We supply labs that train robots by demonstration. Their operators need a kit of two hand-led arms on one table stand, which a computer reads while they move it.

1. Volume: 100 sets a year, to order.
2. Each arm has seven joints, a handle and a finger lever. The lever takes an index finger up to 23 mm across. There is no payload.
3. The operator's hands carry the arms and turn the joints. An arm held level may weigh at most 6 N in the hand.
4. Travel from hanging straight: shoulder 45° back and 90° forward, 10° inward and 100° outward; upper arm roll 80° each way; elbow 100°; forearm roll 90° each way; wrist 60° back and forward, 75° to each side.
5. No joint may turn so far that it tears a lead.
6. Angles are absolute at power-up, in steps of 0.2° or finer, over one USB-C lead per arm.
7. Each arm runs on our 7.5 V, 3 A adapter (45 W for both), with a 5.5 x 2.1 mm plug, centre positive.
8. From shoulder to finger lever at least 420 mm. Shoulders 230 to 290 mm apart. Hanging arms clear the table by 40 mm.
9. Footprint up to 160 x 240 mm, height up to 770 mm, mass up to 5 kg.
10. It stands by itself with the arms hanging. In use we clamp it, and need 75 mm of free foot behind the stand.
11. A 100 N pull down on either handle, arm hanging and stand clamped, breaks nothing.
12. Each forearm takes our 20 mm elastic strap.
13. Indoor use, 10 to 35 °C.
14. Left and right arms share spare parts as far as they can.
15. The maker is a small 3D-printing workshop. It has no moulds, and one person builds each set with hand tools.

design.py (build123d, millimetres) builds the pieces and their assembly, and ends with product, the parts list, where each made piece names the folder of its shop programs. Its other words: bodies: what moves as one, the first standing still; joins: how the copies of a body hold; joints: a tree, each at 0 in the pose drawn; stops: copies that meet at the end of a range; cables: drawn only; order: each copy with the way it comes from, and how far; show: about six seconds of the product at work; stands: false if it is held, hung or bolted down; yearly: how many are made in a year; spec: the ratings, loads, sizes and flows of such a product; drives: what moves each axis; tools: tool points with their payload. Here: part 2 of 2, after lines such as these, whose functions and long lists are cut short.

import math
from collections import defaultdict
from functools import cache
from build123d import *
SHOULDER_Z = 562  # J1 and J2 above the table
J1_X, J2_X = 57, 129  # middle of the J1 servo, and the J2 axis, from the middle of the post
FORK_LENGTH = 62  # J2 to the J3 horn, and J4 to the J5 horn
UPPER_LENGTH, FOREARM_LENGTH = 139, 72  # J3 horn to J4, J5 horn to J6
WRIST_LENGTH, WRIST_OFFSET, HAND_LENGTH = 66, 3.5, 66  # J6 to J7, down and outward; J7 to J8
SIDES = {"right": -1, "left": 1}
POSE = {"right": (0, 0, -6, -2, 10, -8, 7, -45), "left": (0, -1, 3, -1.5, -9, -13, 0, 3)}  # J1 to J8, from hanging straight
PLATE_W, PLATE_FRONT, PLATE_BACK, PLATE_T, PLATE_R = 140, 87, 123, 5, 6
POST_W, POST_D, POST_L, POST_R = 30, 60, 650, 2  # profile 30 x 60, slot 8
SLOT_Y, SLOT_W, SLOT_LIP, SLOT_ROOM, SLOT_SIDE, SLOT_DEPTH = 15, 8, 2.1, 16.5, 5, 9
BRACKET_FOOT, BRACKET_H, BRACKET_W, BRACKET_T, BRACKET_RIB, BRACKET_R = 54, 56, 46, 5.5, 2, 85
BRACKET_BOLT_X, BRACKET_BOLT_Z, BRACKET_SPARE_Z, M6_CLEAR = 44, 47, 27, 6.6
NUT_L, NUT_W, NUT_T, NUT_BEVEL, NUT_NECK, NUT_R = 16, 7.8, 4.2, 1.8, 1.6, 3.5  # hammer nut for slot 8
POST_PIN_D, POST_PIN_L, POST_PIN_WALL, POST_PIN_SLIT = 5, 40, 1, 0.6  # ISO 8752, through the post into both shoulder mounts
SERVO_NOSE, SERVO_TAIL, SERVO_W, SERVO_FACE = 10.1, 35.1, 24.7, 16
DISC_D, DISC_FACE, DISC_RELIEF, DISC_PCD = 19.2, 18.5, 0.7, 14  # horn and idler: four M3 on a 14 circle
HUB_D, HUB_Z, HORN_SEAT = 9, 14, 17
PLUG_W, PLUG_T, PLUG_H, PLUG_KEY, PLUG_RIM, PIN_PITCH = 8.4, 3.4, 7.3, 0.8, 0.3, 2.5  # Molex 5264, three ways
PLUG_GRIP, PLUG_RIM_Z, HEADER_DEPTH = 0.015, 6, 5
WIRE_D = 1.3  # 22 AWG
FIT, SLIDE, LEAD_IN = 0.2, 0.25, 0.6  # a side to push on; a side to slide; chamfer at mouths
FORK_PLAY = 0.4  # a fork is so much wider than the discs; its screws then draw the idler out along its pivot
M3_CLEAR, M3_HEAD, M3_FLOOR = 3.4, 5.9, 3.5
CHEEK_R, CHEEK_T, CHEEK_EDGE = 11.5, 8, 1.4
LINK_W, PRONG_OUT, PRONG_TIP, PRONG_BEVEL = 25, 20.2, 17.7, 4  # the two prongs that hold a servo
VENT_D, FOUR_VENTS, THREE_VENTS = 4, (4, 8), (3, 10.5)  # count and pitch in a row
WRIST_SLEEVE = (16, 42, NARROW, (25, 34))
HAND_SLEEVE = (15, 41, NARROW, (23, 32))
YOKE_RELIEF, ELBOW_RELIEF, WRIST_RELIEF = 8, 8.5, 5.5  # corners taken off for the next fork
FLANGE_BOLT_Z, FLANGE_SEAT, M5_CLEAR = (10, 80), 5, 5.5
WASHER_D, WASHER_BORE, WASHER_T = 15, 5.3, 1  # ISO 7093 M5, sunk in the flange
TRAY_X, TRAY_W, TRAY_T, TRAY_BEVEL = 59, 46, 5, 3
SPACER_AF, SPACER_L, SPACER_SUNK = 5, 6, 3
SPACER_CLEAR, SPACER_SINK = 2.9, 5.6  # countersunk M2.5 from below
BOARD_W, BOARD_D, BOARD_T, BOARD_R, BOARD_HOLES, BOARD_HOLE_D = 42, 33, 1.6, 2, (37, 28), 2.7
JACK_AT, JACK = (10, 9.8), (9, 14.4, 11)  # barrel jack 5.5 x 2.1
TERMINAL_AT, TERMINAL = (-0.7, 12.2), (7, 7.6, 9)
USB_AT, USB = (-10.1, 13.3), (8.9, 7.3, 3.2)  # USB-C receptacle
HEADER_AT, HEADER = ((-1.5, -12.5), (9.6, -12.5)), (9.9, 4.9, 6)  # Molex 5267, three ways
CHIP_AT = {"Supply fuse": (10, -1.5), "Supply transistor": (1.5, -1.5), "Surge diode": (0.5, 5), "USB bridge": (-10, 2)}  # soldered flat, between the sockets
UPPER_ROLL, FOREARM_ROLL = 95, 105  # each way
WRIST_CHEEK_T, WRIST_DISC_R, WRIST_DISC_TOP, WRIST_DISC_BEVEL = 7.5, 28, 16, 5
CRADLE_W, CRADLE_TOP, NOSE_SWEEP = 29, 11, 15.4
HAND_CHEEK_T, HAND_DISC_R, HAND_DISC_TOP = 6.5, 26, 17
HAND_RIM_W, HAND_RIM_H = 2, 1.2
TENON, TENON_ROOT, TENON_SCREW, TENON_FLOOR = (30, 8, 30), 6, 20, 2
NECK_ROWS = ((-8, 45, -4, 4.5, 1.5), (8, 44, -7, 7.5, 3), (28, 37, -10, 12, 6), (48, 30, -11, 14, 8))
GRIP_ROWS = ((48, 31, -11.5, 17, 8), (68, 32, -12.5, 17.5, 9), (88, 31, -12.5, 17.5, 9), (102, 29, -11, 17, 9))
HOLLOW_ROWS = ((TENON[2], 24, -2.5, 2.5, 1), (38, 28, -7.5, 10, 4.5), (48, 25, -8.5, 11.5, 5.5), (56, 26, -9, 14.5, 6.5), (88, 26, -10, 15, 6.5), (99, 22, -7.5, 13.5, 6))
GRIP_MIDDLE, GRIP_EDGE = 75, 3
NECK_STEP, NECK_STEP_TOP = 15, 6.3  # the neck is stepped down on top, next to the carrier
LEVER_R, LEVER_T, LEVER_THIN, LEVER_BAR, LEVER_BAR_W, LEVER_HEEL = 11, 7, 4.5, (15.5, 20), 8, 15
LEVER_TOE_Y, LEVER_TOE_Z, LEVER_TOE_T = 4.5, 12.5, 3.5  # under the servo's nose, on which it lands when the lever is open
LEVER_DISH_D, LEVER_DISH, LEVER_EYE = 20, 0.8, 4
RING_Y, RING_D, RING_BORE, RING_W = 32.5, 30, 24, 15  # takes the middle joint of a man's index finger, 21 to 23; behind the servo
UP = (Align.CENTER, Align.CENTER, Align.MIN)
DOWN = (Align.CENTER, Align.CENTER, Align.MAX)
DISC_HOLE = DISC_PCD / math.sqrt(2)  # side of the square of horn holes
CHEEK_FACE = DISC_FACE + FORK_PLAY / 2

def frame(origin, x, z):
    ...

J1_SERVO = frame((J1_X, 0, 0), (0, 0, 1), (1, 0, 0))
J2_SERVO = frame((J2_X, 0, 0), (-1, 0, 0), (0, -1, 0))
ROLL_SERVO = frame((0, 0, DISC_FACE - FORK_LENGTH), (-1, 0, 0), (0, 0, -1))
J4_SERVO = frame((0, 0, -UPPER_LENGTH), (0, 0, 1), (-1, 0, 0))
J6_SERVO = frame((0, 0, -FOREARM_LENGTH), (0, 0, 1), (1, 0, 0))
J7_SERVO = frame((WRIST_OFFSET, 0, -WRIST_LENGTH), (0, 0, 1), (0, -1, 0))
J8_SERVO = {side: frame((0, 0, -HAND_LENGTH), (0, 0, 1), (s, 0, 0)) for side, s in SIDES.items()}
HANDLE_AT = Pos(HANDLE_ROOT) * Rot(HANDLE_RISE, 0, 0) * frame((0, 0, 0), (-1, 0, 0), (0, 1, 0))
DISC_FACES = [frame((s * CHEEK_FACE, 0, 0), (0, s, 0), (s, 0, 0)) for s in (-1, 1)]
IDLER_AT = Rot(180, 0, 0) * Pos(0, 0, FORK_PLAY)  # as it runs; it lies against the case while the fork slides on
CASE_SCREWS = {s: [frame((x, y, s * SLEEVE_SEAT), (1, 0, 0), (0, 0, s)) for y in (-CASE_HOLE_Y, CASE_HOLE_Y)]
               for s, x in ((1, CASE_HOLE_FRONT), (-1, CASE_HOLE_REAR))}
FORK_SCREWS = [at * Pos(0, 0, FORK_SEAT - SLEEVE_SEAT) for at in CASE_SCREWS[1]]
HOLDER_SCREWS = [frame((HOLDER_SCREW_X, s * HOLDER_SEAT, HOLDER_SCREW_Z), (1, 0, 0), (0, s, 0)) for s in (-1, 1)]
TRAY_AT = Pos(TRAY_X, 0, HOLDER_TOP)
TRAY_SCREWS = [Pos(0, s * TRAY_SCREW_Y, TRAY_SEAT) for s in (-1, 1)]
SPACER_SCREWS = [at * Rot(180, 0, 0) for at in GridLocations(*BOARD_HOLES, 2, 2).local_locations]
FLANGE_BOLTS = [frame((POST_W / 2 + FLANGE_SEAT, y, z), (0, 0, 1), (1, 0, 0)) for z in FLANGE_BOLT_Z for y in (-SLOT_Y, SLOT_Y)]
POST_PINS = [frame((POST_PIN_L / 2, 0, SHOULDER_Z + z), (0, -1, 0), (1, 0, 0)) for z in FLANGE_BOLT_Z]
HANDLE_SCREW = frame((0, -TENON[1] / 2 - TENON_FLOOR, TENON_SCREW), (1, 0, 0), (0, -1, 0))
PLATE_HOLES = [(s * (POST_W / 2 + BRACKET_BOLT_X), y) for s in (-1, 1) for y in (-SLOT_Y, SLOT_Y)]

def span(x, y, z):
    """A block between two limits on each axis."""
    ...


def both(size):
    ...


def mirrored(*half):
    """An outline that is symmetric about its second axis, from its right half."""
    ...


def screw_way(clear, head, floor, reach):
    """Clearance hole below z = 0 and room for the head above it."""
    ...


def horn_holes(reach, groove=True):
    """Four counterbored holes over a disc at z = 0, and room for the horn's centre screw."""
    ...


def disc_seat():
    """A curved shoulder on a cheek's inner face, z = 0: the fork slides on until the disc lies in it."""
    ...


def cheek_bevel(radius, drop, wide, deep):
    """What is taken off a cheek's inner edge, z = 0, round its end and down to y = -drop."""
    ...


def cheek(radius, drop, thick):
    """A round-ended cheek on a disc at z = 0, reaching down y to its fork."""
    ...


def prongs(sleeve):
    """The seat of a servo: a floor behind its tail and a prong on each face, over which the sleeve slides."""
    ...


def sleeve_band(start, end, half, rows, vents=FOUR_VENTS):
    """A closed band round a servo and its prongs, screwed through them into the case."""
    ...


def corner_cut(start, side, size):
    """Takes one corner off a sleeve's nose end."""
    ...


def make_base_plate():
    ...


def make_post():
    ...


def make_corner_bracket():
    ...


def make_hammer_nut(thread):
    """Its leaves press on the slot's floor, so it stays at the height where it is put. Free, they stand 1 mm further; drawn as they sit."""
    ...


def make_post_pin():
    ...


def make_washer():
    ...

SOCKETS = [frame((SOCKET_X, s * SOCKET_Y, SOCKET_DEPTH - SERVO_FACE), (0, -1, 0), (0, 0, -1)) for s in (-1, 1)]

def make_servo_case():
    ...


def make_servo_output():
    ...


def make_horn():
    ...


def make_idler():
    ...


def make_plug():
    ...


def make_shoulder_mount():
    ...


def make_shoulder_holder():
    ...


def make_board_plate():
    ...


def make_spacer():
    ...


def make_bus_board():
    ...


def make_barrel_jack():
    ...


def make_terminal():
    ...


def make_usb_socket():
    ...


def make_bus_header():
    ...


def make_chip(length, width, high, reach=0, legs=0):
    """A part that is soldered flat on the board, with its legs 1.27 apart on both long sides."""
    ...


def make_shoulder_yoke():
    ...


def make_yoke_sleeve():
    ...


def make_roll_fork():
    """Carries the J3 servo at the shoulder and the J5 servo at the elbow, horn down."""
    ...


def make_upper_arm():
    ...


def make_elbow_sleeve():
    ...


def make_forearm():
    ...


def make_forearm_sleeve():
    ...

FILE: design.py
@cache
def make_wrist_fork():
    shoulder, out = WRIST_LENGTH - WRIST_SLEEVE[1], CHEEK_FACE + WRIST_CHEEK_T
    with BuildPart() as fork:
        with BuildSketch(Plane.XZ):
            Polygon((0, -WRIST_DISC_TOP), (0, -shoulder), (WRIST_DISC_R - WRIST_DISC_BEVEL, -shoulder),
                    (WRIST_DISC_R, WRIST_DISC_BEVEL - shoulder), (WRIST_DISC_R, -WRIST_DISC_TOP), align=None)
        revolve(axis=Axis.Z)
        add(span(both(2 * out), both(4 * out), (-shoulder, 0)), mode=Mode.INTERSECT)
        add(Pos(WRIST_OFFSET, 0) * span(both(LINK_W), both(2 * PRONG_OUT + 2), (-shoulder, -WRIST_DISC_TOP)))
        for face in DISC_FACES:
            add(face * cheek(CHEEK_R + 0.5, WRIST_DISC_TOP, WRIST_CHEEK_T))
        with BuildSketch(Plane.YZ):  # ribs on both sides of the servo's nose
            Polygon(*mirrored((CRADLE_W / 2 + 3, -WRIST_DISC_TOP), (CRADLE_W / 2 - 2, -CRADLE_TOP)), align=None)
            Circle(NOSE_SWEEP, mode=Mode.SUBTRACT)
        extrude(amount=CHEEK_FACE + LEAD_IN, both=True)
        add(J7_SERVO * prongs(WRIST_SLEEVE))
        for face in DISC_FACES:
            add(face * horn_holes(WRIST_CHEEK_T), mode=Mode.SUBTRACT)
    return fork.part


@cache
def make_wrist_sleeve():
    with BuildPart() as sleeve:
        add(sleeve_band(*WRIST_SLEEVE, THREE_VENTS))
        for s in (-1, 1):
            add(corner_cut(WRIST_SLEEVE[0], s, WRIST_RELIEF), mode=Mode.SUBTRACT)
    return sleeve.part


@cache
def make_hand_carrier(side):
    shoulder = HAND_LENGTH - HAND_SLEEVE[1]
    with BuildPart() as carrier:
        with Locations((0, 0, -shoulder)):
            Cylinder(HAND_DISC_R, shoulder - HAND_DISC_TOP + HAND_RIM_H, align=UP)
        chamfer(carrier.edges().filter_by(GeomType.CIRCLE), 0.8)
        with Locations((0, 0, -HAND_DISC_TOP)):
            Cylinder(HAND_DISC_R - HAND_RIM_W, HAND_RIM_H, align=UP, mode=Mode.SUBTRACT)
        for face in DISC_FACES:
            add(Rot(0, 0, 90) * face * cheek(CHEEK_R, HAND_DISC_TOP + 1, HAND_CHEEK_T))
        with BuildSketch(Plane(HANDLE_AT).offset(-TENON_ROOT)):  # tenon for the handle
            Rectangle(*TENON[:2])
        extrude(amount=TENON[2] + TENON_ROOT)
        chamfer(carrier.faces().sort_by(Axis(HANDLE_AT.position, Plane(HANDLE_AT).z_dir))[-1].edges(), 1)
        with Locations(HANDLE_AT * HANDLE_SCREW):
            Cylinder(2.3 / 2, TENON[1] + TENON_FLOOR, align=DOWN, mode=Mode.SUBTRACT)
        add(J8_SERVO[side] * prongs(HAND_SLEEVE))
        for face in DISC_FACES:
            add(Rot(0, 0, 90) * face * horn_holes(HAND_CHEEK_T), mode=Mode.SUBTRACT)
    return carrier.part


@cache
def make_hand_sleeve():
    return sleeve_band(*HAND_SLEEVE)


@cache
def make_handle():
    with BuildPart() as handle:
        for rows, mode in ((NECK_ROWS, Mode.ADD), (GRIP_ROWS, Mode.ADD), (HOLLOW_ROWS, Mode.SUBTRACT)):
            for along, width, low, high, corner in rows:
                with BuildSketch(Plane.XY.offset(along)):
                    with Locations((0, (low + high) / 2)):
                        RectangleRounded(width, high - low, corner)
            loft(ruled=mode == Mode.SUBTRACT, mode=mode)
        chamfer(handle.faces().sort_by(Axis.Z)[-1].edges(), GRIP_EDGE)
        add(span(both(2 * NECK_ROWS[0][1]), (NECK_STEP_TOP, NECK_ROWS[-1][3]), (NECK_ROWS[0][0], NECK_STEP)), mode=Mode.SUBTRACT)
        with Locations(HANDLE_AT.inverse()):  # the root follows the carrier's rim and passes its cheek
            Cylinder(HAND_DISC_R + SLIDE, 4 * HAND_DISC_TOP, mode=Mode.SUBTRACT)
            Box(2 * (CHEEK_R + 1), 2 * (HAND_DISC_R + SLIDE), 4 * HAND_DISC_TOP, mode=Mode.SUBTRACT)
        add(span(both(TENON[0] + 2 * SLIDE), (-TENON[1] / 2, TENON[1] / 2 + 2 * SLIDE), (-TENON[2], TENON[2])), mode=Mode.SUBTRACT)
        with Locations(HANDLE_SCREW):
            add(screw_way(M3_CLEAR, M3_HEAD, TENON_FLOOR, 8), mode=Mode.SUBTRACT)
    return handle.part


@cache
def make_finger_lever():
    near, far = LEVER_BAR
    horn, idler = (Rot(90, 0, 0) * face for face in DISC_FACES)
    with BuildPart() as lever:
        for face, thick in zip(DISC_FACES, (LEVER_T, LEVER_THIN)):
            with BuildSketch(Plane.YZ.offset(face.position.X)) as side:
                Circle(LEVER_R)
                heel = LEVER_HEEL if thick == LEVER_T else LEVER_BAR_W / 2
                Polygon((0, -LEVER_R), (far, -heel), (far, LEVER_BAR_W / 2), (0, LEVER_R), align=None)
                fillet(side.vertices().group_by(Axis.X)[-1], 2)
            extrude(amount=math.copysign(thick, face.position.X))
        chamfer([e for e in lever.edges().filter_by(Axis.X, reverse=True) if abs(e.center().X) > CHEEK_FACE + 1], LEAD_IN)
        for face in (horn, idler):
            add(face * cheek_bevel(LEVER_R, 2, LEAD_IN, LEAD_IN + FIT), mode=Mode.SUBTRACT)
            add(face * disc_seat())
        with BuildSketch(Plane.XZ.offset(-near)):  # the bar across the servo's nose
            Polygon((-CHEEK_FACE, LEVER_BAR_W / 2), (-CHEEK_FACE, -LEVER_TOE_Z), (RING_W / 2, -LEVER_TOE_Z), (RING_W / 2 + 4, -LEVER_BAR_W / 2),
                    (CHEEK_FACE, -LEVER_BAR_W / 2), (CHEEK_FACE, LEVER_BAR_W / 2), align=None)
        extrude(amount=near - far)
        with BuildSketch(Plane.YZ.offset(-CHEEK_FACE - LEVER_T / 2)) as toe:
            with Locations((LEVER_TOE_Y, -LEVER_TOE_Z)):
                Rectangle(far - LEVER_TOE_Y, LEVER_TOE_T, align=(Align.MIN, Align.MAX))
            chamfer(toe.vertices().group_by(Axis.Y)[0], 1.5)
        extrude(amount=CHEEK_FACE + (LEVER_T + RING_W) / 2)
        with BuildSketch() as ring:  # the finger ring, its mouths rounded
            with Locations((0, RING_Y + RING_BORE / 2)):
                Rectangle(RING_W, (RING_D - RING_BORE) / 2, align=(Align.CENTER, Align.MIN))
            fillet(ring.vertices().group_by(Axis.Y)[0], 1)
        revolve(axis=Axis((0, RING_Y, 0), (1, 0, 0)))
        add(horn * horn_holes(LEVER_T), mode=Mode.SUBTRACT)
        add(idler * horn_holes(LEVER_THIN), mode=Mode.SUBTRACT)
        with Locations(idler * Pos(0, 0, LEVER_THIN)):
            CounterBoreHole(LEVER_EYE / 2, LEVER_DISH_D / 2 - LEAD_IN, LEVER_DISH, LEVER_THIN)
    return lever.part


# ================================================================ screws
@cache
def make_cap_screw(d, length, head, key):
    with BuildPart() as screw:
        Cylinder(head / 2, d, align=UP)
        chamfer(screw.edges().sort_by(Axis.Z)[-1], d / 10)
        Cylinder(d / 2, length, align=DOWN)
        with BuildSketch(Plane.XY.offset(d)):
            RegularPolygon(key / 2, 6, major_radius=False)
        extrude(amount=-0.55 * d, mode=Mode.SUBTRACT)
    return screw.part


@cache
def make_sunk_screw(d, length, head, key):
    with BuildPart() as screw:
        Cone(d / 2, head / 2, (head - d) / 2, align=DOWN)
        Cylinder(d / 2, length, align=DOWN)
        with BuildSketch():
            RegularPolygon(key / 2, 6, major_radius=False)
        extrude(amount=-0.4 * d, mode=Mode.SUBTRACT)
    return screw.part


@cache
def make_pan_screw(d, length, head, high, pointed=False):
    tip = (0.1 * d, 0.8 * d) if pointed else (0.38 * d, 0.12 * d)
    with BuildPart() as screw:
        with BuildSketch(Plane.XZ):
            Polygon((0, -length), (tip[0], -length), (d / 2, tip[1] - length), (d / 2, 0), (head / 2, 0), (head / 2, 0.45 * high), (0.3 * head, high), (0, high), align=None)
        revolve(axis=Axis.Z)
        with BuildSketch(Plane.XY.offset(high)):  # cross recess
            Rectangle(0.52 * head, 0.12 * head)
            Rectangle(0.12 * head, 0.52 * head)
        extrude(amount=-0.6 * high, mode=Mode.SUBTRACT)
    return screw.part


# ================================================================ where everything goes, and in what order
places, bodies, plugs, links = defaultdict(list), {"stand": []}, {}, {}
joints, drives, stops, joins, order = [], [], [], [], []


def place(piece, at, body):
    places[piece].append(at)
    bodies.setdefault(body, []).append(name := f"{piece}-{len(places[piece])}")
    return name


def last_copy(piece, body):
    return [name for name in bodies[body] if name.startswith(piece + "-")][-1]


def way(at, direction):
    return [round(v, 5) for v in (at * Pos(direction)).position - at.position]


def put(copies, at, direction, travel):
    """A step: the copies come in against a direction of the frame at."""
    return {"put": [copies] if isinstance(copies, str) else copies, "from": way(at, direction), "travel": travel}


def screws(piece, spots, body, travel=20):
    return put([place(piece, at, body) for at in spots], spots[0], (0, 0, 1), travel)


def disc_screws(face, body, travel=20):
    return screws("Disc screw", [face * Pos(0, 0, M3_FLOOR) * at for at in GridLocations(DISC_HOLE, DISC_HOLE, 2, 2).local_locations], body, travel)


def fork_screws(servo, body):
    """The horn's screws go in first, then the idler's."""
    return [disc_screws(servo["turned"] * at * Pos(0, 0, DISC_FACE), body, 30) for at in (Pos(), IDLER_AT)]


def add_servo(name, at, turned, on, moves, axis, limits, forked=True):
    """One joint: the case at `at` on one link, and its output, horn and idler at `turned` on the next."""
    case, shaft = place("Servo case", at, on), place("Servo output", turned, moves)
    horn = place("Horn", turned, moves)
    discs = [put(horn, turned, (0, 0, 1), 10), screws("Horn screw", [turned * Pos(0, 0, HORN_SEAT)], moves, 10)]
    if forked:
        discs.append(put(place("Idler", turned * IDLER_AT, moves), turned, (0, 0, -1), 10))
    joints.append({"name": name, "type": "hinge", "on": on, "moves": moves, "at": list(at.position), "axis": axis, "range": limits})
    # The servo's own ratings. Its torque stays switched off: the operator's hand carries the arm and turns the gears, and the servo
    # reports the angle. It holds no raised arm: J4 would need 0.65 N m for good, J1 and J2 up to 1.8, and the PLA seats bear only 50 C
    drives.append({"joint": name, "by": [case, shaft], "rated": 0.47, "peak": 1.41, "speed": 660})
    return {"name": name, "at": at, "turned": turned, "on": on, "case": case, "unit": {"put": [case, shaft]}, "discs": discs}


def plug_in(servo, count=2):
    names = []
    for k, socket in enumerate(SOCKETS[:count]):
        plugs[servo["name"], k] = (servo["on"], servo["at"] * socket)
        names.append(place("Lead plug", servo["at"] * socket, servo["on"]))
        joins.append([names[-1], servo["case"], "press"])  # a friction-lock plug that pulls out again
    return put(names, servo["at"], (0, 0, -1), 10)


def seat_servo(servo, sleeve, count=2):
    """The servo slides between the prongs, the sleeve over both; then four screws and the plugs."""
    at, on = servo["at"], servo["on"]
    return [{"group": servo["name"], "steps": [servo["unit"], *servo["discs"]]}, put("@" + servo["name"], at, (-1, 0, 0), 40),
            put(place(sleeve, at, on), at, (-1, 0, 0), 65),
            *(screws("Case screw", [at * s for s in CASE_SCREWS[face]], on) for face in (1, -1)), plug_in(servo, count)]


def load_fork(servo, fork):
    """A roll fork takes its servo, horn and plugs on the bench."""
    at, on = servo["at"], servo["on"]
    return {"group": servo["name"], "steps": [
        {"put": [place("Roll fork", fork, on)]}, put(servo["unit"]["put"], at, (1, 0, 0), 50),
        screws("Short case screw", [at * s for s in FORK_SCREWS], on), *servo["discs"], plug_in(servo)]}


def hammer_nuts(piece, bolts, seat):
    return {"put": [place(piece, at * Pos(0, 0, -seat - SLOT_LIP), "stand") for at in bolts], "from": [0, 0, 1], "travel": POST_L}


def build_stand():
    order.append({"put": [place("Base plate", Pos(), "stand")]})
    post, pins = place("Post", Pos(0, 0, PLATE_T), "stand"), [place("Post pin", at, "stand") for at in POST_PINS]
    joins.extend([pin, post, "press"] for pin in pins)
    order.extend([{"group": "post", "steps": [{"put": [post]}, put(pins, POST_PINS[0], (0, 0, 1), POST_PIN_L)]}, put("@post", Pos(), (0, 0, 1), 20)])
    for turn in (180, 0):
        at = Rot(0, 0, turn) * Pos(POST_W / 2, 0, PLATE_T)
        bolts = [at * frame((BRACKET_T, y, BRACKET_BOLT_Z), (0, 0, 1), (1, 0, 0)) for y in (-SLOT_Y, SLOT_Y)]
        order.extend([hammer_nuts("Hammer nut M6", bolts, BRACKET_T), put(place("Corner bracket", at, "stand"), at, (1, 0, 1), 30),
                      screws("Post bolt", bolts, "stand", 60),
                      screws("Foot bolt", [at * Pos(BRACKET_BOLT_X, y, BRACKET_T) for y in (-SLOT_Y, SLOT_Y)], "stand", 30)])


def build_board(side, tray):
    board = tray * Pos(0, 0, TRAY_T - SPACER_SUNK + SPACER_L)
    corners = GridLocations(*BOARD_HOLES, 2, 2).local_locations
    plate, pcb = place("Board plate", tray, "stand"), place("Bus board", board, "stand")
    spacers = [place("Spacer", board * c * Pos(0, 0, -SPACER_L), "stand") for c in corners]
    parts = [place(piece, board * Pos(*at, BOARD_T), "stand") for piece, at in
             (("Barrel jack", JACK_AT), ("Screw terminal", TERMINAL_AT), ("USB socket", USB_AT), *(("Bus header", at) for at in HEADER_AT), *CHIP_AT.items())]
    socket = board * Pos(*HEADER_AT[0], BOARD_T + HEADER[2] - HEADER_DEPTH)
    plugs[f"{side} board", 0] = ("stand", socket)
    plug = place("Lead plug", socket, "stand")
    joins.extend([*([p, pcb, "solder"] for p in parts), [plug, parts[3], "press"]])  # a friction-lock plug
    return [{"group": f"{side} tray", "steps": [{"put": [plate]}, put(spacers, tray, (0, 0, 1), 20), screws("Spacer screw", [tray * at for at in SPACER_SCREWS], "stand")]},
            put(f"@{side} tray", tray, (0, 0, 1), 40), screws("Case screw", [tray * at for at in TRAY_SCREWS], "stand"),
            {"group": f"{side} board", "steps": [{"put": [pcb]}, put(parts, tray, (0, 0, 1), 20)]}, put(f"@{side} board", tray, (0, 0, 1), 30),
            screws("Board screw", [board * c * Pos(0, 0, BOARD_T) for c in corners], "stand"), put(plug, tray, (0, 0, 1), 20)]


JOINT_NAMES = ("shoulder swing", "shoulder lift", "upper arm roll", "elbow", "forearm roll", "wrist pitch", "wrist side swing", "finger lever")
LINK_NAMES = ("yoke", "shoulder fork", "upper arm", "elbow fork", "forearm", "wrist", "hand", "lever")


def build_arm(side):
    """Both arms have the same prints, but for the hand carrier. Shoulder, yoke and wrist fork are turned half round on the right."""
    s, q = SIDES[side], POSE[side]
    half = Rot(0, 0, 90 - 90 * s)
    base = Pos(0, 0, SHOULDER_Z)
    steps = [(Pos(s * J1_X, 0, 0), "X"), (Pos(s * (J2_X - J1_X), 0, 0), "Y"), (Pos(0, 0, -FORK_LENGTH), "Z"), (Pos(0, 0, -UPPER_LENGTH), "X"),
             (Pos(0, 0, -FORK_LENGTH), "Z"), (Pos(0, 0, -FOREARM_LENGTH), "X"), (Pos(s * WRIST_OFFSET, 0, -WRIST_LENGTH), "Y"), (Pos(0, 0, -HAND_LENGTH), "X")]
    horns = [(s, 0, 0), (0, -s, 0), (0, 0, 0), (-1, 0, 0), (0, 0, 0), (1, 0, 0), (0, -s, 0), (s, 0, 0)]  # a fork lies against its horn, with the play on the idler's side
    before, after = [], [base]
    for (shift, axis), angle, horn in zip(steps, q, horns):
        before.append(after[-1] * shift)
        after.append(before[-1] * Rot(**{axis: angle}) * Pos(Vector(horn) * -FORK_PLAY / 2))
    yoke, shoulder_fork, upper, elbow_fork, forearm, wrist, hand, lever = after[1:]
    mount, yoke, shoulder_fork, wrist = base * half, yoke * Pos(-s * J1_X, 0, 0) * half, shoulder_fork * Rot(0, 0, -90), wrist * half
    seats = [mount * J1_SERVO, yoke * J2_SERVO, shoulder_fork * ROLL_SERVO, upper * J4_SERVO, elbow_fork * ROLL_SERVO, forearm * J6_SERVO, wrist * J7_SERVO, hand * J8_SERVO[side]]
    # Sense of each axis (forward, outward, inward roll, bending, squeezing), and its travel from hanging straight.
    # An end that names two pieces is a stop between them. The other three are those of the operator's arm: J1 runs on to 103 back,
    # J2 to over the shoulder and J4 to 116 back before prints meet, and a test must show the leads slack there
    senses = [(-1, 0, 0), (0, -s, 0), (0, 0, -s), (-1, 0, 0), (0, 0, -s), (-1, 0, 0), (0, -s, 0), (1, 0, 0)]
    travels = [(-60, 103), (-13.8, 120), (-UPPER_ROLL, UPPER_ROLL), (0, 116), (-FOREARM_ROLL, FOREARM_ROLL), (-71.5, 82), (-86.5, 86.5), (-60, 17.5)]
    body = ["stand", *(f"{side} {n}" for n in LINK_NAMES)]
    servos = []
    for k, name in enumerate(JOINT_NAMES):
        turned = before[k] * Rot(**{steps[k][1]: q[k]}) * before[k].inverse() * seats[k]
        limits = [end - q[k] * sum(senses[k]) for end in travels[k]]
        servos.append(add_servo(f"{side} {name}", seats[k], turned, body[k], body[k + 1], way(before[k], senses[k]), limits, forked=k not in (2, 4)))
    j1, j2, j3, j4, j5, j6, j7, j8 = servos
    links[side] = hand
    down, bolts = (0, 0, -1), [mount * at for at in FLANGE_BOLTS]
    order.extend([
        hammer_nuts("Hammer nut M5", bolts, FLANGE_SEAT), put(place("Shoulder mount", mount, "stand"), mount, (1, 0, 0), 20),
        screws("Shoulder washer", bolts, "stand", 70), screws("Shoulder bolt", [at * Pos(0, 0, WASHER_T) for at in bolts], "stand", 70),
        {"group": j1["name"], "steps": [j1["unit"], *j1["discs"]]},
        {"group": f"{side} shoulder", "steps": [
            {"put": [place("Shoulder holder", mount, "stand")]}, put("@" + j1["name"], mount, (-1, 0, 0), 45),
            screws("Case screw", [j1["at"] * at for at in CASE_SCREWS[1]], "stand"), plug_in(j1),
            put(place("Shoulder yoke", yoke, body[1]), yoke, down, 40), *fork_screws(j1, body[1])]},
        put(f"@{side} shoulder", mount, (1, 0, 0), 60), *(screws("Holder screw", [mount * at], "stand") for at in HOLDER_SCREWS),
        *seat_servo(j2, "Yoke sleeve"),
        load_fork(j3, shoulder_fork), put("@" + j3["name"], shoulder_fork, down, 45), *fork_screws(j2, body[2]),
        put(place("Upper arm", upper, body[3]), upper, down, 20), disc_screws(j3["turned"] * Pos(0, 0, DISC_FACE), body[3], UPPER_LENGTH),
        *seat_servo(j4, "Elbow sleeve"),
        load_fork(j5, elbow_fork), put("@" + j5["name"], elbow_fork, down, 45), *fork_screws(j4, body[4]),
        put(place("Forearm", forearm, body[5]), forearm, down, 20), disc_screws(j5["turned"] * Pos(0, 0, DISC_FACE), body[5], FOREARM_LENGTH),
        *seat_servo(j6, "Forearm sleeve"),
        put(place("Wrist fork", wrist, body[6]), wrist, down, 35), *fork_screws(j6, body[6]),
        *seat_servo(j7, "Wrist sleeve"),
        put(place(f"Hand carrier {side}", hand, body[7]), hand, down, 35), *fork_screws(j7, body[7]),
        *seat_servo(j8, "Hand sleeve", 1),
        put(place("Handle", hand * HANDLE_AT, body[7]), hand * HANDLE_AT, (0, 0, 1), 35), screws("Handle screw", [hand * HANDLE_AT * HANDLE_SCREW], body[7], 15),
        put(place("Finger lever", lever, body[8]), lever, (0, 1, 0), 35), *fork_screws(j8, body[8]),
        *build_board(side, mount * TRAY_AT)])
    meeting = [(None, ("Shoulder yoke", "Shoulder holder")), (("Roll fork", "Shoulder yoke"), None), 2 * [("Upper arm", "Roll fork")],
               (None, ("Roll fork", "Elbow sleeve")), 2 * [("Forearm", "Roll fork")], (("Wrist fork", "Forearm sleeve"), ("Wrist fork", "Servo case")),
               2 * [("Handle", "Wrist sleeve")], 2 * [("Finger lever", "Servo case")]]
    for joint, pairs in zip(joints[-len(JOINT_NAMES):], meeting):
        stops.extend({"joint": joint["name"], "at": end, "between": [last_copy(pair[0], joint["moves"]), last_copy(pair[1], joint["on"])]}
                     for end, pair in zip(joint["range"], pairs) if pair)


build_stand()
for arm in SIDES:
    build_arm(arm)

# ================================================================ leads
# Each lead: the socket that it leaves and the one that it enters, its way on the link before the joint, and on the link after it
SWING_LOOP = ([(-37, -6, 577.5), (-28.5, -15.5, 582), (-33.5, -22, 588.5), (-41.5, -25, 590.5), (-51.5, -24, 589), (-66.5, -24, 589), (-80, -26.5, 594), (-84, -40.5, 601.5), (-82, -64, 591.5)],
              [(-93.5, -66, 566), (-109, -44.5, 571.5), (-115.5, -32.5, 569.5)])
LEAD_PATHS = {
    "right": (
        (0, 1, [(-63, 12, 669), (-57, 8, 686), (-45, 3, 691), (-32, -3, 682), (-27.5, -6, 662), (-32, -3, 628), (-31, 4, 596), (-30.5, 4.5, 583.5)], []),
        (0, 0, *SWING_LOOP),
        (1, 0, [(-114.5, -28, 556.5), (-128.5, -35.5, 557.5)],
               [(-141, -30.5, 551), (-147, -16, 547), (-147.5, 1.5, 545), (-140, 12.5, 544.5)]),
        (1, 1, [(-118.5, 15.5, 543.5), (-111, 17.5, 542.5), (-103, 17, 528.5), (-95, 18, 501)],
               [(-95.5, 5, 448), (-92, 4, 399), (-95, 3, 379)]),
        (0, 0, [(-107.5, -6.5, 377), (-100.5, -4, 376), (-93.5, -7.5, 367)],
               [(-94, -11.5, 352), (-100, -17.5, 334), (-108.5, -30, 321), (-106, -20, 316), (-112, -17, 339), (-117.5, -10.5, 341), (-126.5, -5.5, 343.5), (-139, -4.5, 341.5)]),
        (1, 0, [(-143, 12.5, 343), (-144, 24, 337), (-132.5, 34.5, 312)],
               [(-140, 37.5, 270.5), (-154, 24.5, 254), (-172.5, 10.5, 247.5), (-167.5, 1, 238)]),
        (1, 1, [(-164, -14, 242)],
               [(-175, -22, 227), (-179, -32, 208), (-170, -45, 188), (-151, -57, 168), (-135, -60, 159), (-124, -55, 165), (-125, -47, 177)]),
        (0, 0, [(-140, -44, 176)],
               [(-136, -52, 157), (-128, -60, 114), (-119, -56, 87), (-107, -45, 94), (-97, -35, 106), (-102, -29, 113)])),
    "left": (
        (0, 1, [(62, -14, 656), (78, -6, 665), (70, 9, 671), (54, 10, 671), (41, 6, 671), (32.5, 2, 650), (32.5, 0, 628), (32.5, -4, 596), (30.5, -4.5, 583.5)], []),
        (0, 0, *([(-x, -y, z) for x, y, z in half] for half in SWING_LOOP)),
        (1, 0, [(112, 27, 553.5)],
               [(103, 37, 522), (95.5, 35.5, 495), (86, 30.5, 517), (104, 29.5, 529), (110, 17, 536), (120, 14.5, 539.5)]),
        (1, 1, [(141, 14.5, 544), (149.5, 15, 542), (161, 16.5, 512.5), (172.5, 12, 495.5)],
               [(182, 10.5, 459.5), (182, 14, 423), (174, 18, 399), (164, 10, 381.5)]),
        (0, 0, [(154, -2.5, 377), (161, -1, 377), (174, -0.5, 375)],
               [(186.5, -8.5, 362), (196, -14, 338), (186, -22.5, 316), (161.5, -27, 305), (137, -27.5, 318), (121, -22, 328.5), (119.5, -12.5, 339)]),
        (1, 0, [(118, 10, 342.5), (121, 20.5, 339.5), (132.5, 34.5, 306)],
               [(128, 34.5, 271.5), (109, 27, 265), (91, 18, 262), (94.5, 7.5, 248.5)]),
        (1, 0, [(98, -5, 247), (81, 0, 233)],
               [(75, 8, 210), (85.5, 15.5, 194), (98.5, 24, 203.5), (106, 32, 204), (131, 35, 198), (144.5, 20, 182), (145.5, 13, 175)]),
        (1, 0, [(137, 8.5, 170.5), (132.5, 16, 170)],
               [(112.5, 17.5, 157.5), (94, 16, 148), (100, -5.5, 137), (104.5, -23, 132), (108, -28, 119)])),
}
WIRES = ("black plastic", "#b3202c plastic", "white plastic")  # ground, 7.5 V, data


def flat_lead(start, end, near, far):
    """Three wires side by side, from the pins of one plug to the same pins of the next."""
    (first, a), (last, b) = ((body, Plane(at * Pos(0, 0, PLUG_H))) for body, at in (start, end))
    points = [a.origin, *map(Vector, near + far), b.origin]
    owners = [first] * (len(near) + 1) + [last] * (len(far) + 1)
    ways = [a.z_dir, *(((q - p).normalized() + (r - q).normalized()).normalized() for p, q, r in zip(points, points[1:], points[2:])), -b.z_dir]
    across = [a.x_dir]
    for before, now in zip(ways, ways[1:]):
        across.append(across[-1] - (before + now) * (across[-1].dot(now) / (1 + before.dot(now))))
    twist = math.degrees(math.atan2(across[-1].cross(b.x_dir).dot(ways[-1]), across[-1].dot(b.x_dir)))
    across = [v.rotate(Axis((0, 0, 0), w), twist * k / (len(ways) - 1)) for k, (v, w) in enumerate(zip(across, ways))]
    pitches = [PIN_PITCH, *[WIRE_D] * (len(points) - 2), PIN_PITCH]
    return [{"d": WIRE_D, "finish": finish, "through": [[body, list(p + v * pitch * (k - 1)), list(w)] for body, p, v, pitch, w in zip(owners, points, across, pitches, ways)]}
            for k, finish in enumerate(WIRES)]


def chain(side):
    """From the board through servos 1 to 8."""
    stations = [f"{side} {name}" for name in ("board", *JOINT_NAMES)]
    return [wire for a, b, (leaves, enters, near, far) in zip(stations, stations[1:], LEAD_PATHS[side])
            for wire in flat_lead(plugs[a, leaves], plugs[b, enters], near, far)]


if __name__ == "__main__":
    assembly = Compound(children=[
        *[at * make_base_plate() for at in places["Base plate"]],  # Base plate
        *[at * make_post() for at in places["Post"]],  # Post
        *[at * make_post_pin() for at in places["Post pin"]],  # Post pin
        *[at * make_corner_bracket() for at in places["Corner bracket"]],  # Corner bracket
        *[at * make_shoulder_mount() for at in places["Shoulder mount"]],  # Shoulder mount
        *[at * make_shoulder_holder() for at in places["Shoulder holder"]],  # Shoulder holder
        *[at * make_board_plate() for at in places["Board plate"]],  # Board plate
        *[at * make_shoulder_yoke() for at in places["Shoulder yoke"]],  # Shoulder yoke
        *[at * make_yoke_sleeve() for at in places["Yoke sleeve"]],  # Yoke sleeve
        *[at * make_roll_fork() for at in places["Roll fork"]],  # Roll fork
        *[at * make_upper_arm() for at in places["Upper arm"]],  # Upper arm
        *[at * make_elbow_sleeve() for at in places["Elbow sleeve"]],  # Elbow sleeve
        *[at * make_forearm() for at in places["Forearm"]],  # Forearm
        *[at * make_forearm_sleeve() for at in places["Forearm sleeve"]],  # Forearm sleeve
        *[at * make_wrist_fork() for at in places["Wrist fork"]],  # Wrist fork
        *[at * make_wrist_sleeve() for at in places["Wrist sleeve"]],  # Wrist sleeve
        *[at * make_hand_carrier("right") for at in places["Hand carrier right"]],  # Hand carrier right
        *[at * make_hand_carrier("left") for at in places["Hand carrier left"]],  # Hand carrier left
        *[at * make_hand_sleeve() for at in places["Hand sleeve"]],  # Hand sleeve
        *[at * make_handle() for at in places["Handle"]],  # Handle
        *[at * make_finger_lever() for at in places["Finger lever"]],  # Finger lever
        *[at * make_bus_board() for at in places["Bus board"]],  # Bus board
        *[at * make_barrel_jack() for at in places["Barrel jack"]],  # Barrel jack
        *[at * make_terminal() for at in places["Screw terminal"]],  # Screw terminal
        *[at * make_usb_socket() for at in places["USB socket"]],  # USB socket
        *[at * make_bus_header() for at in places["Bus header"]],  # Bus header
        *[at * make_chip(7.3, 5, 1.2) for at in places["Supply fuse"]],  # Supply fuse
        *[at * make_chip(4.9, 3.9, 1.6, 6, 4) for at in places["Supply transistor"]],  # Supply transistor
        *[at * make_chip(5.4, 3.6, 2.3) for at in places["Surge diode"]],  # Surge diode
        *[at * make_chip(9.9, 3.9, 1.6, 6, 8) for at in places["USB bridge"]],  # USB bridge
        *[at * make_spacer() for at in places["Spacer"]],  # Spacer
        *[at * make_servo_case() for at in places["Servo case"]],  # Servo case
        *[at * make_servo_output() for at in places["Servo output"]],  # Servo output
        *[at * make_horn() for at in places["Horn"]],  # Horn
        *[at * make_idler() for at in places["Idler"]],  # Idler
        *[at * make_plug() for at in places["Lead plug"]],  # Lead plug
        *[at * make_hammer_nut(6) for at in places["Hammer nut M6"]],  # Hammer nut M6
        *[at * make_hammer_nut(5) for at in places["Hammer nut M5"]],  # Hammer nut M5
        *[at * make_cap_screw(6, 12, 10, 5) for at in places["Post bolt"]],  # Post bolt
        *[at * make_cap_screw(6, 10, 10, 5) for at in places["Foot bolt"]],  # Foot bolt
        *[at * make_cap_screw(5, 12, 8.5, 4) for at in places["Shoulder bolt"]],  # Shoulder bolt
        *[at * make_washer() for at in places["Shoulder washer"]],  # Shoulder washer
        *[at * make_pan_screw(3, 6, 5.6, 2.4) for at in places["Horn screw"]],  # Horn screw
        *[at * make_pan_screw(3, 6, 5.6, 2.4) for at in places["Disc screw"]],  # Disc screw
        *[at * make_pan_screw(2.5, 4, 5, 2.1) for at in places["Board screw"]],  # Board screw
        *[at * make_sunk_screw(2.5, 5, SPACER_SINK, 1.5) for at in places["Spacer screw"]],  # Spacer screw
        *[at * make_pan_screw(2, 10, 3.8, 1.66, True) for at in places["Case screw"]],  # Case screw
        *[at * make_pan_screw(2, 6, 3.8, 1.66, True) for at in places["Short case screw"]],  # Short case screw
        *[at * make_pan_screw(2, 6, 3.8, 1.66, True) for at in places["Holder screw"]],  # Holder screw
        *[at * make_pan_screw(2.9, 9.5, 5.5, 2.4, True) for at in places["Handle screw"]],  # Handle screw
    ])


def tapped(d, pitch, start, end):
    return {"male": False, "d": d, "pitch": pitch, "from": list(start), "to": list(end)}


PRINTS = ("Shoulder mount", "Shoulder holder", "Board plate", "Shoulder yoke", "Yoke sleeve", "Roll fork", "Upper arm", "Elbow sleeve", "Forearm",
          "Forearm sleeve", "Wrist fork", "Wrist sleeve", "Hand carrier right", "Hand carrier left", "Hand sleeve", "Handle", "Finger lever")
SERVO = "serial bus servo Feetech STS3215, 7.4 V, 1:147, 1.41 N m stall, 12 bit magnetic encoder"
DISC_THREADS = [tapped(3, 0.5, (x, y, DISC_FACE), (x, y, SERVO_FACE)) for x in both(DISC_HOLE) for y in both(DISC_HOLE)]

product = {
    "name": "Two-armed leader on its stand",
    "yearly": 100,
    "pieces": {
        # The foot bolts engage 4.5 mm of the 5 mm plate: that thread strips at 23 kN, and the bolt breaks at 14
        "Base plate": {"folder": "base_plate", "material": "stainless steel 304", "finish": "brushed stainless steel",
                       "threads": [tapped(6, 1, (x, y, PLATE_T), (x, y, 0)) for x, y in PLATE_HOLES]},
        "Post": {"folder": "post", "material": "aluminium 6063-T6", "finish": "black anodised"},
        # The prints are walls round a sparse infill, and are drawn solid
        **{name: {"folder": name.lower().replace(" ", "_"), "material": "PLA", "finish": "#1d1d1f plastic"} for name in PRINTS},
        "Bus board": {"folder": "bus_board", "material": "FR4", "finish": "black plastic"},
        "Corner bracket": {"bought": "die-cast corner bracket for profile 30 x 60, slot 8, three ribs", "material": "aluminium A380", "finish": "aluminium", "grams": 85},
        "Servo case": {"bought": SERVO, "material": "PA6-GF30", "finish": "#161617 plastic", "grams": 50},
        "Servo output": {"bought": SERVO, "material": "steel C45", "finish": "steel", "grams": 3, "threads": [tapped(3, 0.5, (0, 0, SERVO_FACE), (0, 0, SERVO_FACE - 7))]},
        "Horn": {"bought": "servo horn 25T, 19.2 mm, 4 x M3", "material": "aluminium 6061-T6", "finish": "aluminium", "grams": 2, "threads": DISC_THREADS},
        "Idler": {"bought": "servo idler disc, 19.2 mm, 4 x M3", "material": "aluminium 6061-T6", "finish": "aluminium", "grams": 2, "threads": DISC_THREADS},
        "Lead plug": {"bought": "Molex 5264 plug, 3 ways, 2.5 mm, 3 A, crimped on the servo lead", "material": "PA6", "finish": "white plastic", "grams": 0.3},
        "Bus header": {"bought": "Molex 5267 header, 3 ways, 2.5 mm, 3 A", "material": "PA6", "finish": "#eee8d8 plastic", "grams": 0.4},
        "Supply fuse": {"bought": "resettable fuse, holds 3 A, 15 V, size 2920", "material": "FR4", "finish": "#7fae8c plastic", "grams": 0.1},
        "Supply transistor": {"bought": "P-channel MOSFET, 30 V, 10 A, SO-8", "material": "PBT-GF30", "finish": "#161617 plastic", "grams": 0.1},
        "Surge diode": {"bought": "suppressor diode SMBJ7.5A", "material": "PBT-GF30", "finish": "#161617 plastic", "grams": 0.1},
        "USB bridge": {"bought": "USB to serial bridge CH343G, SO-16", "material": "PBT-GF30", "finish": "#161617 plastic", "grams": 0.2},
        "Barrel jack": {"bought": "DC barrel socket 5.5 x 2.1 for boards, PJ-102AH, 24 V 5 A", "material": "PBT-GF30", "finish": "black plastic", "grams": 1.5},
        "Screw terminal": {"bought": "terminal block, 2 poles, pcb 3.5 mm, 10 A", "material": "PA6", "finish": "#7fae8c plastic", "grams": 1.2},
        "USB socket": {"bought": "USB-C receptacle, 16 contacts, USB4105", "material": "stainless steel 304", "finish": "steel", "grams": 0.6},
        "Spacer": {"bought": "hexagon standoff M2.5 x 6, female-female, 5 across flats, brass", "material": "brass", "finish": "brass", "grams": 0.9,
                   "threads": [tapped(2.5, 0.45, (0, 0, SPACER_L), (0, 0, 0))]},
        **{f"Hammer nut M{d}": {"bought": f"hammer nut for profile 30, slot 8, M{d}, steel, with leaf spring", "material": "mild steel", "finish": "zinc steel", "grams": 3.2,
                                "threads": [tapped(d, pitch, (0, 0, NUT_NECK), (0, 0, -NUT_T))]} for d, pitch in ((5, 0.8), (6, 1))},
        "Post bolt": {"bought": "ISO4762 M6x12", "finish": "stainless steel"},
        "Foot bolt": {"bought": "ISO4762 M6x10", "finish": "stainless steel"},
        "Post pin": {"bought": "slotted spring pin ISO 8752 5 x 40, heavy duty, 17.54 kN", "material": "spring steel", "finish": "oiled spring steel", "grams": 3.7},
        "Shoulder bolt": {"bought": "ISO4762 M5x12", "finish": "blackened steel"},
        "Shoulder washer": {"bought": "large or penny washer ISO7093 M5, 15 x 1, zinc steel", "material": "mild steel", "finish": "blackened steel", "grams": 1.2},
        # Horn and disc screws are set with low-strength threadlocker; disc screws take the disc's whole 2.4 mm, at 0.25 N m
        "Horn screw": {"bought": "ISO7045 M3x6", "finish": "blackened steel"},
        "Disc screw": {"bought": "ISO7045 M3x6", "finish": "blackened steel"},
        "Board screw": {"bought": "ISO7045 M2.5x4"},
        "Spacer screw": {"bought": "ISO10642 M2.5x5"},
        "Case screw": {"bought": "TAPPING 2x10", "finish": "blackened steel"},
        "Short case screw": {"bought": "TAPPING 2x6", "finish": "blackened steel"},
        "Holder screw": {"bought": "TAPPING 2x6", "finish": "zinc steel"},
        "Handle screw": {"bought": "TAPPING 2.9x9.5", "finish": "blackened steel"},
    },
    "bodies": bodies,
    "joins": joins,
    "joints": joints,
    "stops": stops,
    "drives": drives,
    "tools": [{"on": f"Handle-{k + 1}", "at": list((links[side] * Pos(0, RING_Y, -HAND_LENGTH)).position), "payload_kg": 0} for k, side in enumerate(SIDES)],
    # Supply: each arm has one rail, 7.5 V 3 A from its own mains adapter (not in the set), at the barrel jack of its bus board.
    # The board passes it to its two bus headers through a 3 A resettable fuse and a transistor that blocks a reversed supply, and clamps surges on it at up to 12.9 V.
    # USB bridge and line buffers take 3.3 V, 30 mA, made from the host's 5 V or from the rail, so the port stays up when the rail is cut or sags.
    # An ESD array at the USB socket clamps both data lines.
    # Each servo holds its own motor, H bridge (2.5 A at stall, limited by the servo's overload protection) and magnetic encoder.
    # Lead 1 runs from the board to J1, leads 2 to 8 from each servo to the next: ground, 7.5 V and the 1 Mbit/s half-duplex line, 22 AWG, 3 A.
    # The rail feeds eight servos that only measure, or one at stall. The 3 A adapter guards plugs and wires; the fuse trips only at about 5 A, so no stronger adapter may be used.
    # There are no brakes, fans or stop button: the arms are moved by hand, and pulling the barrel plug cuts an arm's drives.
    "cables": [*chain("right"), *chain("left")],
    "order": order,  # each plug is crimped on its lead, and goes in with it
    # It stands by itself with the arms hanging. For use the owner clamps the free rear of the plate to the table:
    # loose, it tips at 40 N down on a handle, and nearly so with both arms level
    "stands": True,
    "show": [{"move": {f"{side} {name}": angle for side, angles in zip(SIDES, (right, left)) for name, angle in zip(JOINT_NAMES, angles)}, "seconds": seconds}
             for seconds, right, left in (
                 (1.4, (10, 15, 0, 85, 0, 0, 0, 0), (10, 15, 0, 85, 0, 0, 0, -48)),
                 (1.2, (45, 10, 20, 40, 0, -20, 15, 0), (45, 10, 20, 40, 0, -20, 15, -48)),
                 (0.6, (45, 10, 20, 40, 0, -20, 15, 52), (45, 10, 20, 40, 0, -20, 15, 5)),
                 (1.2, (25, 25, 10, 85, 65, 25, -25, 52), (25, 25, 10, 85, 65, 25, -25, 5)),
                 (1.3, (15, 60, -35, 70, -40, 0, 35, 52), (15, 60, -35, 70, -40, 0, 35, 5)),
                 (0.5, (15, 60, -35, 70, -40, 0, 35, 0), (15, 60, -35, 70, -40, 0, 35, -48)),
                 (1.4, (0,) * 8, (0,) * 8))],
    "spec": {"grams": 4200, "volts": 7.5, "watts": 45,
             "loads": [{"on": f"Handle-{k + 1}", "newtons": 100, "way": [0, 0, -1], "at": list((links[side] * HANDLE_AT * Pos(0, 0, GRIP_MIDDLE)).position)} for k, side in enumerate(SIDES)]},
}
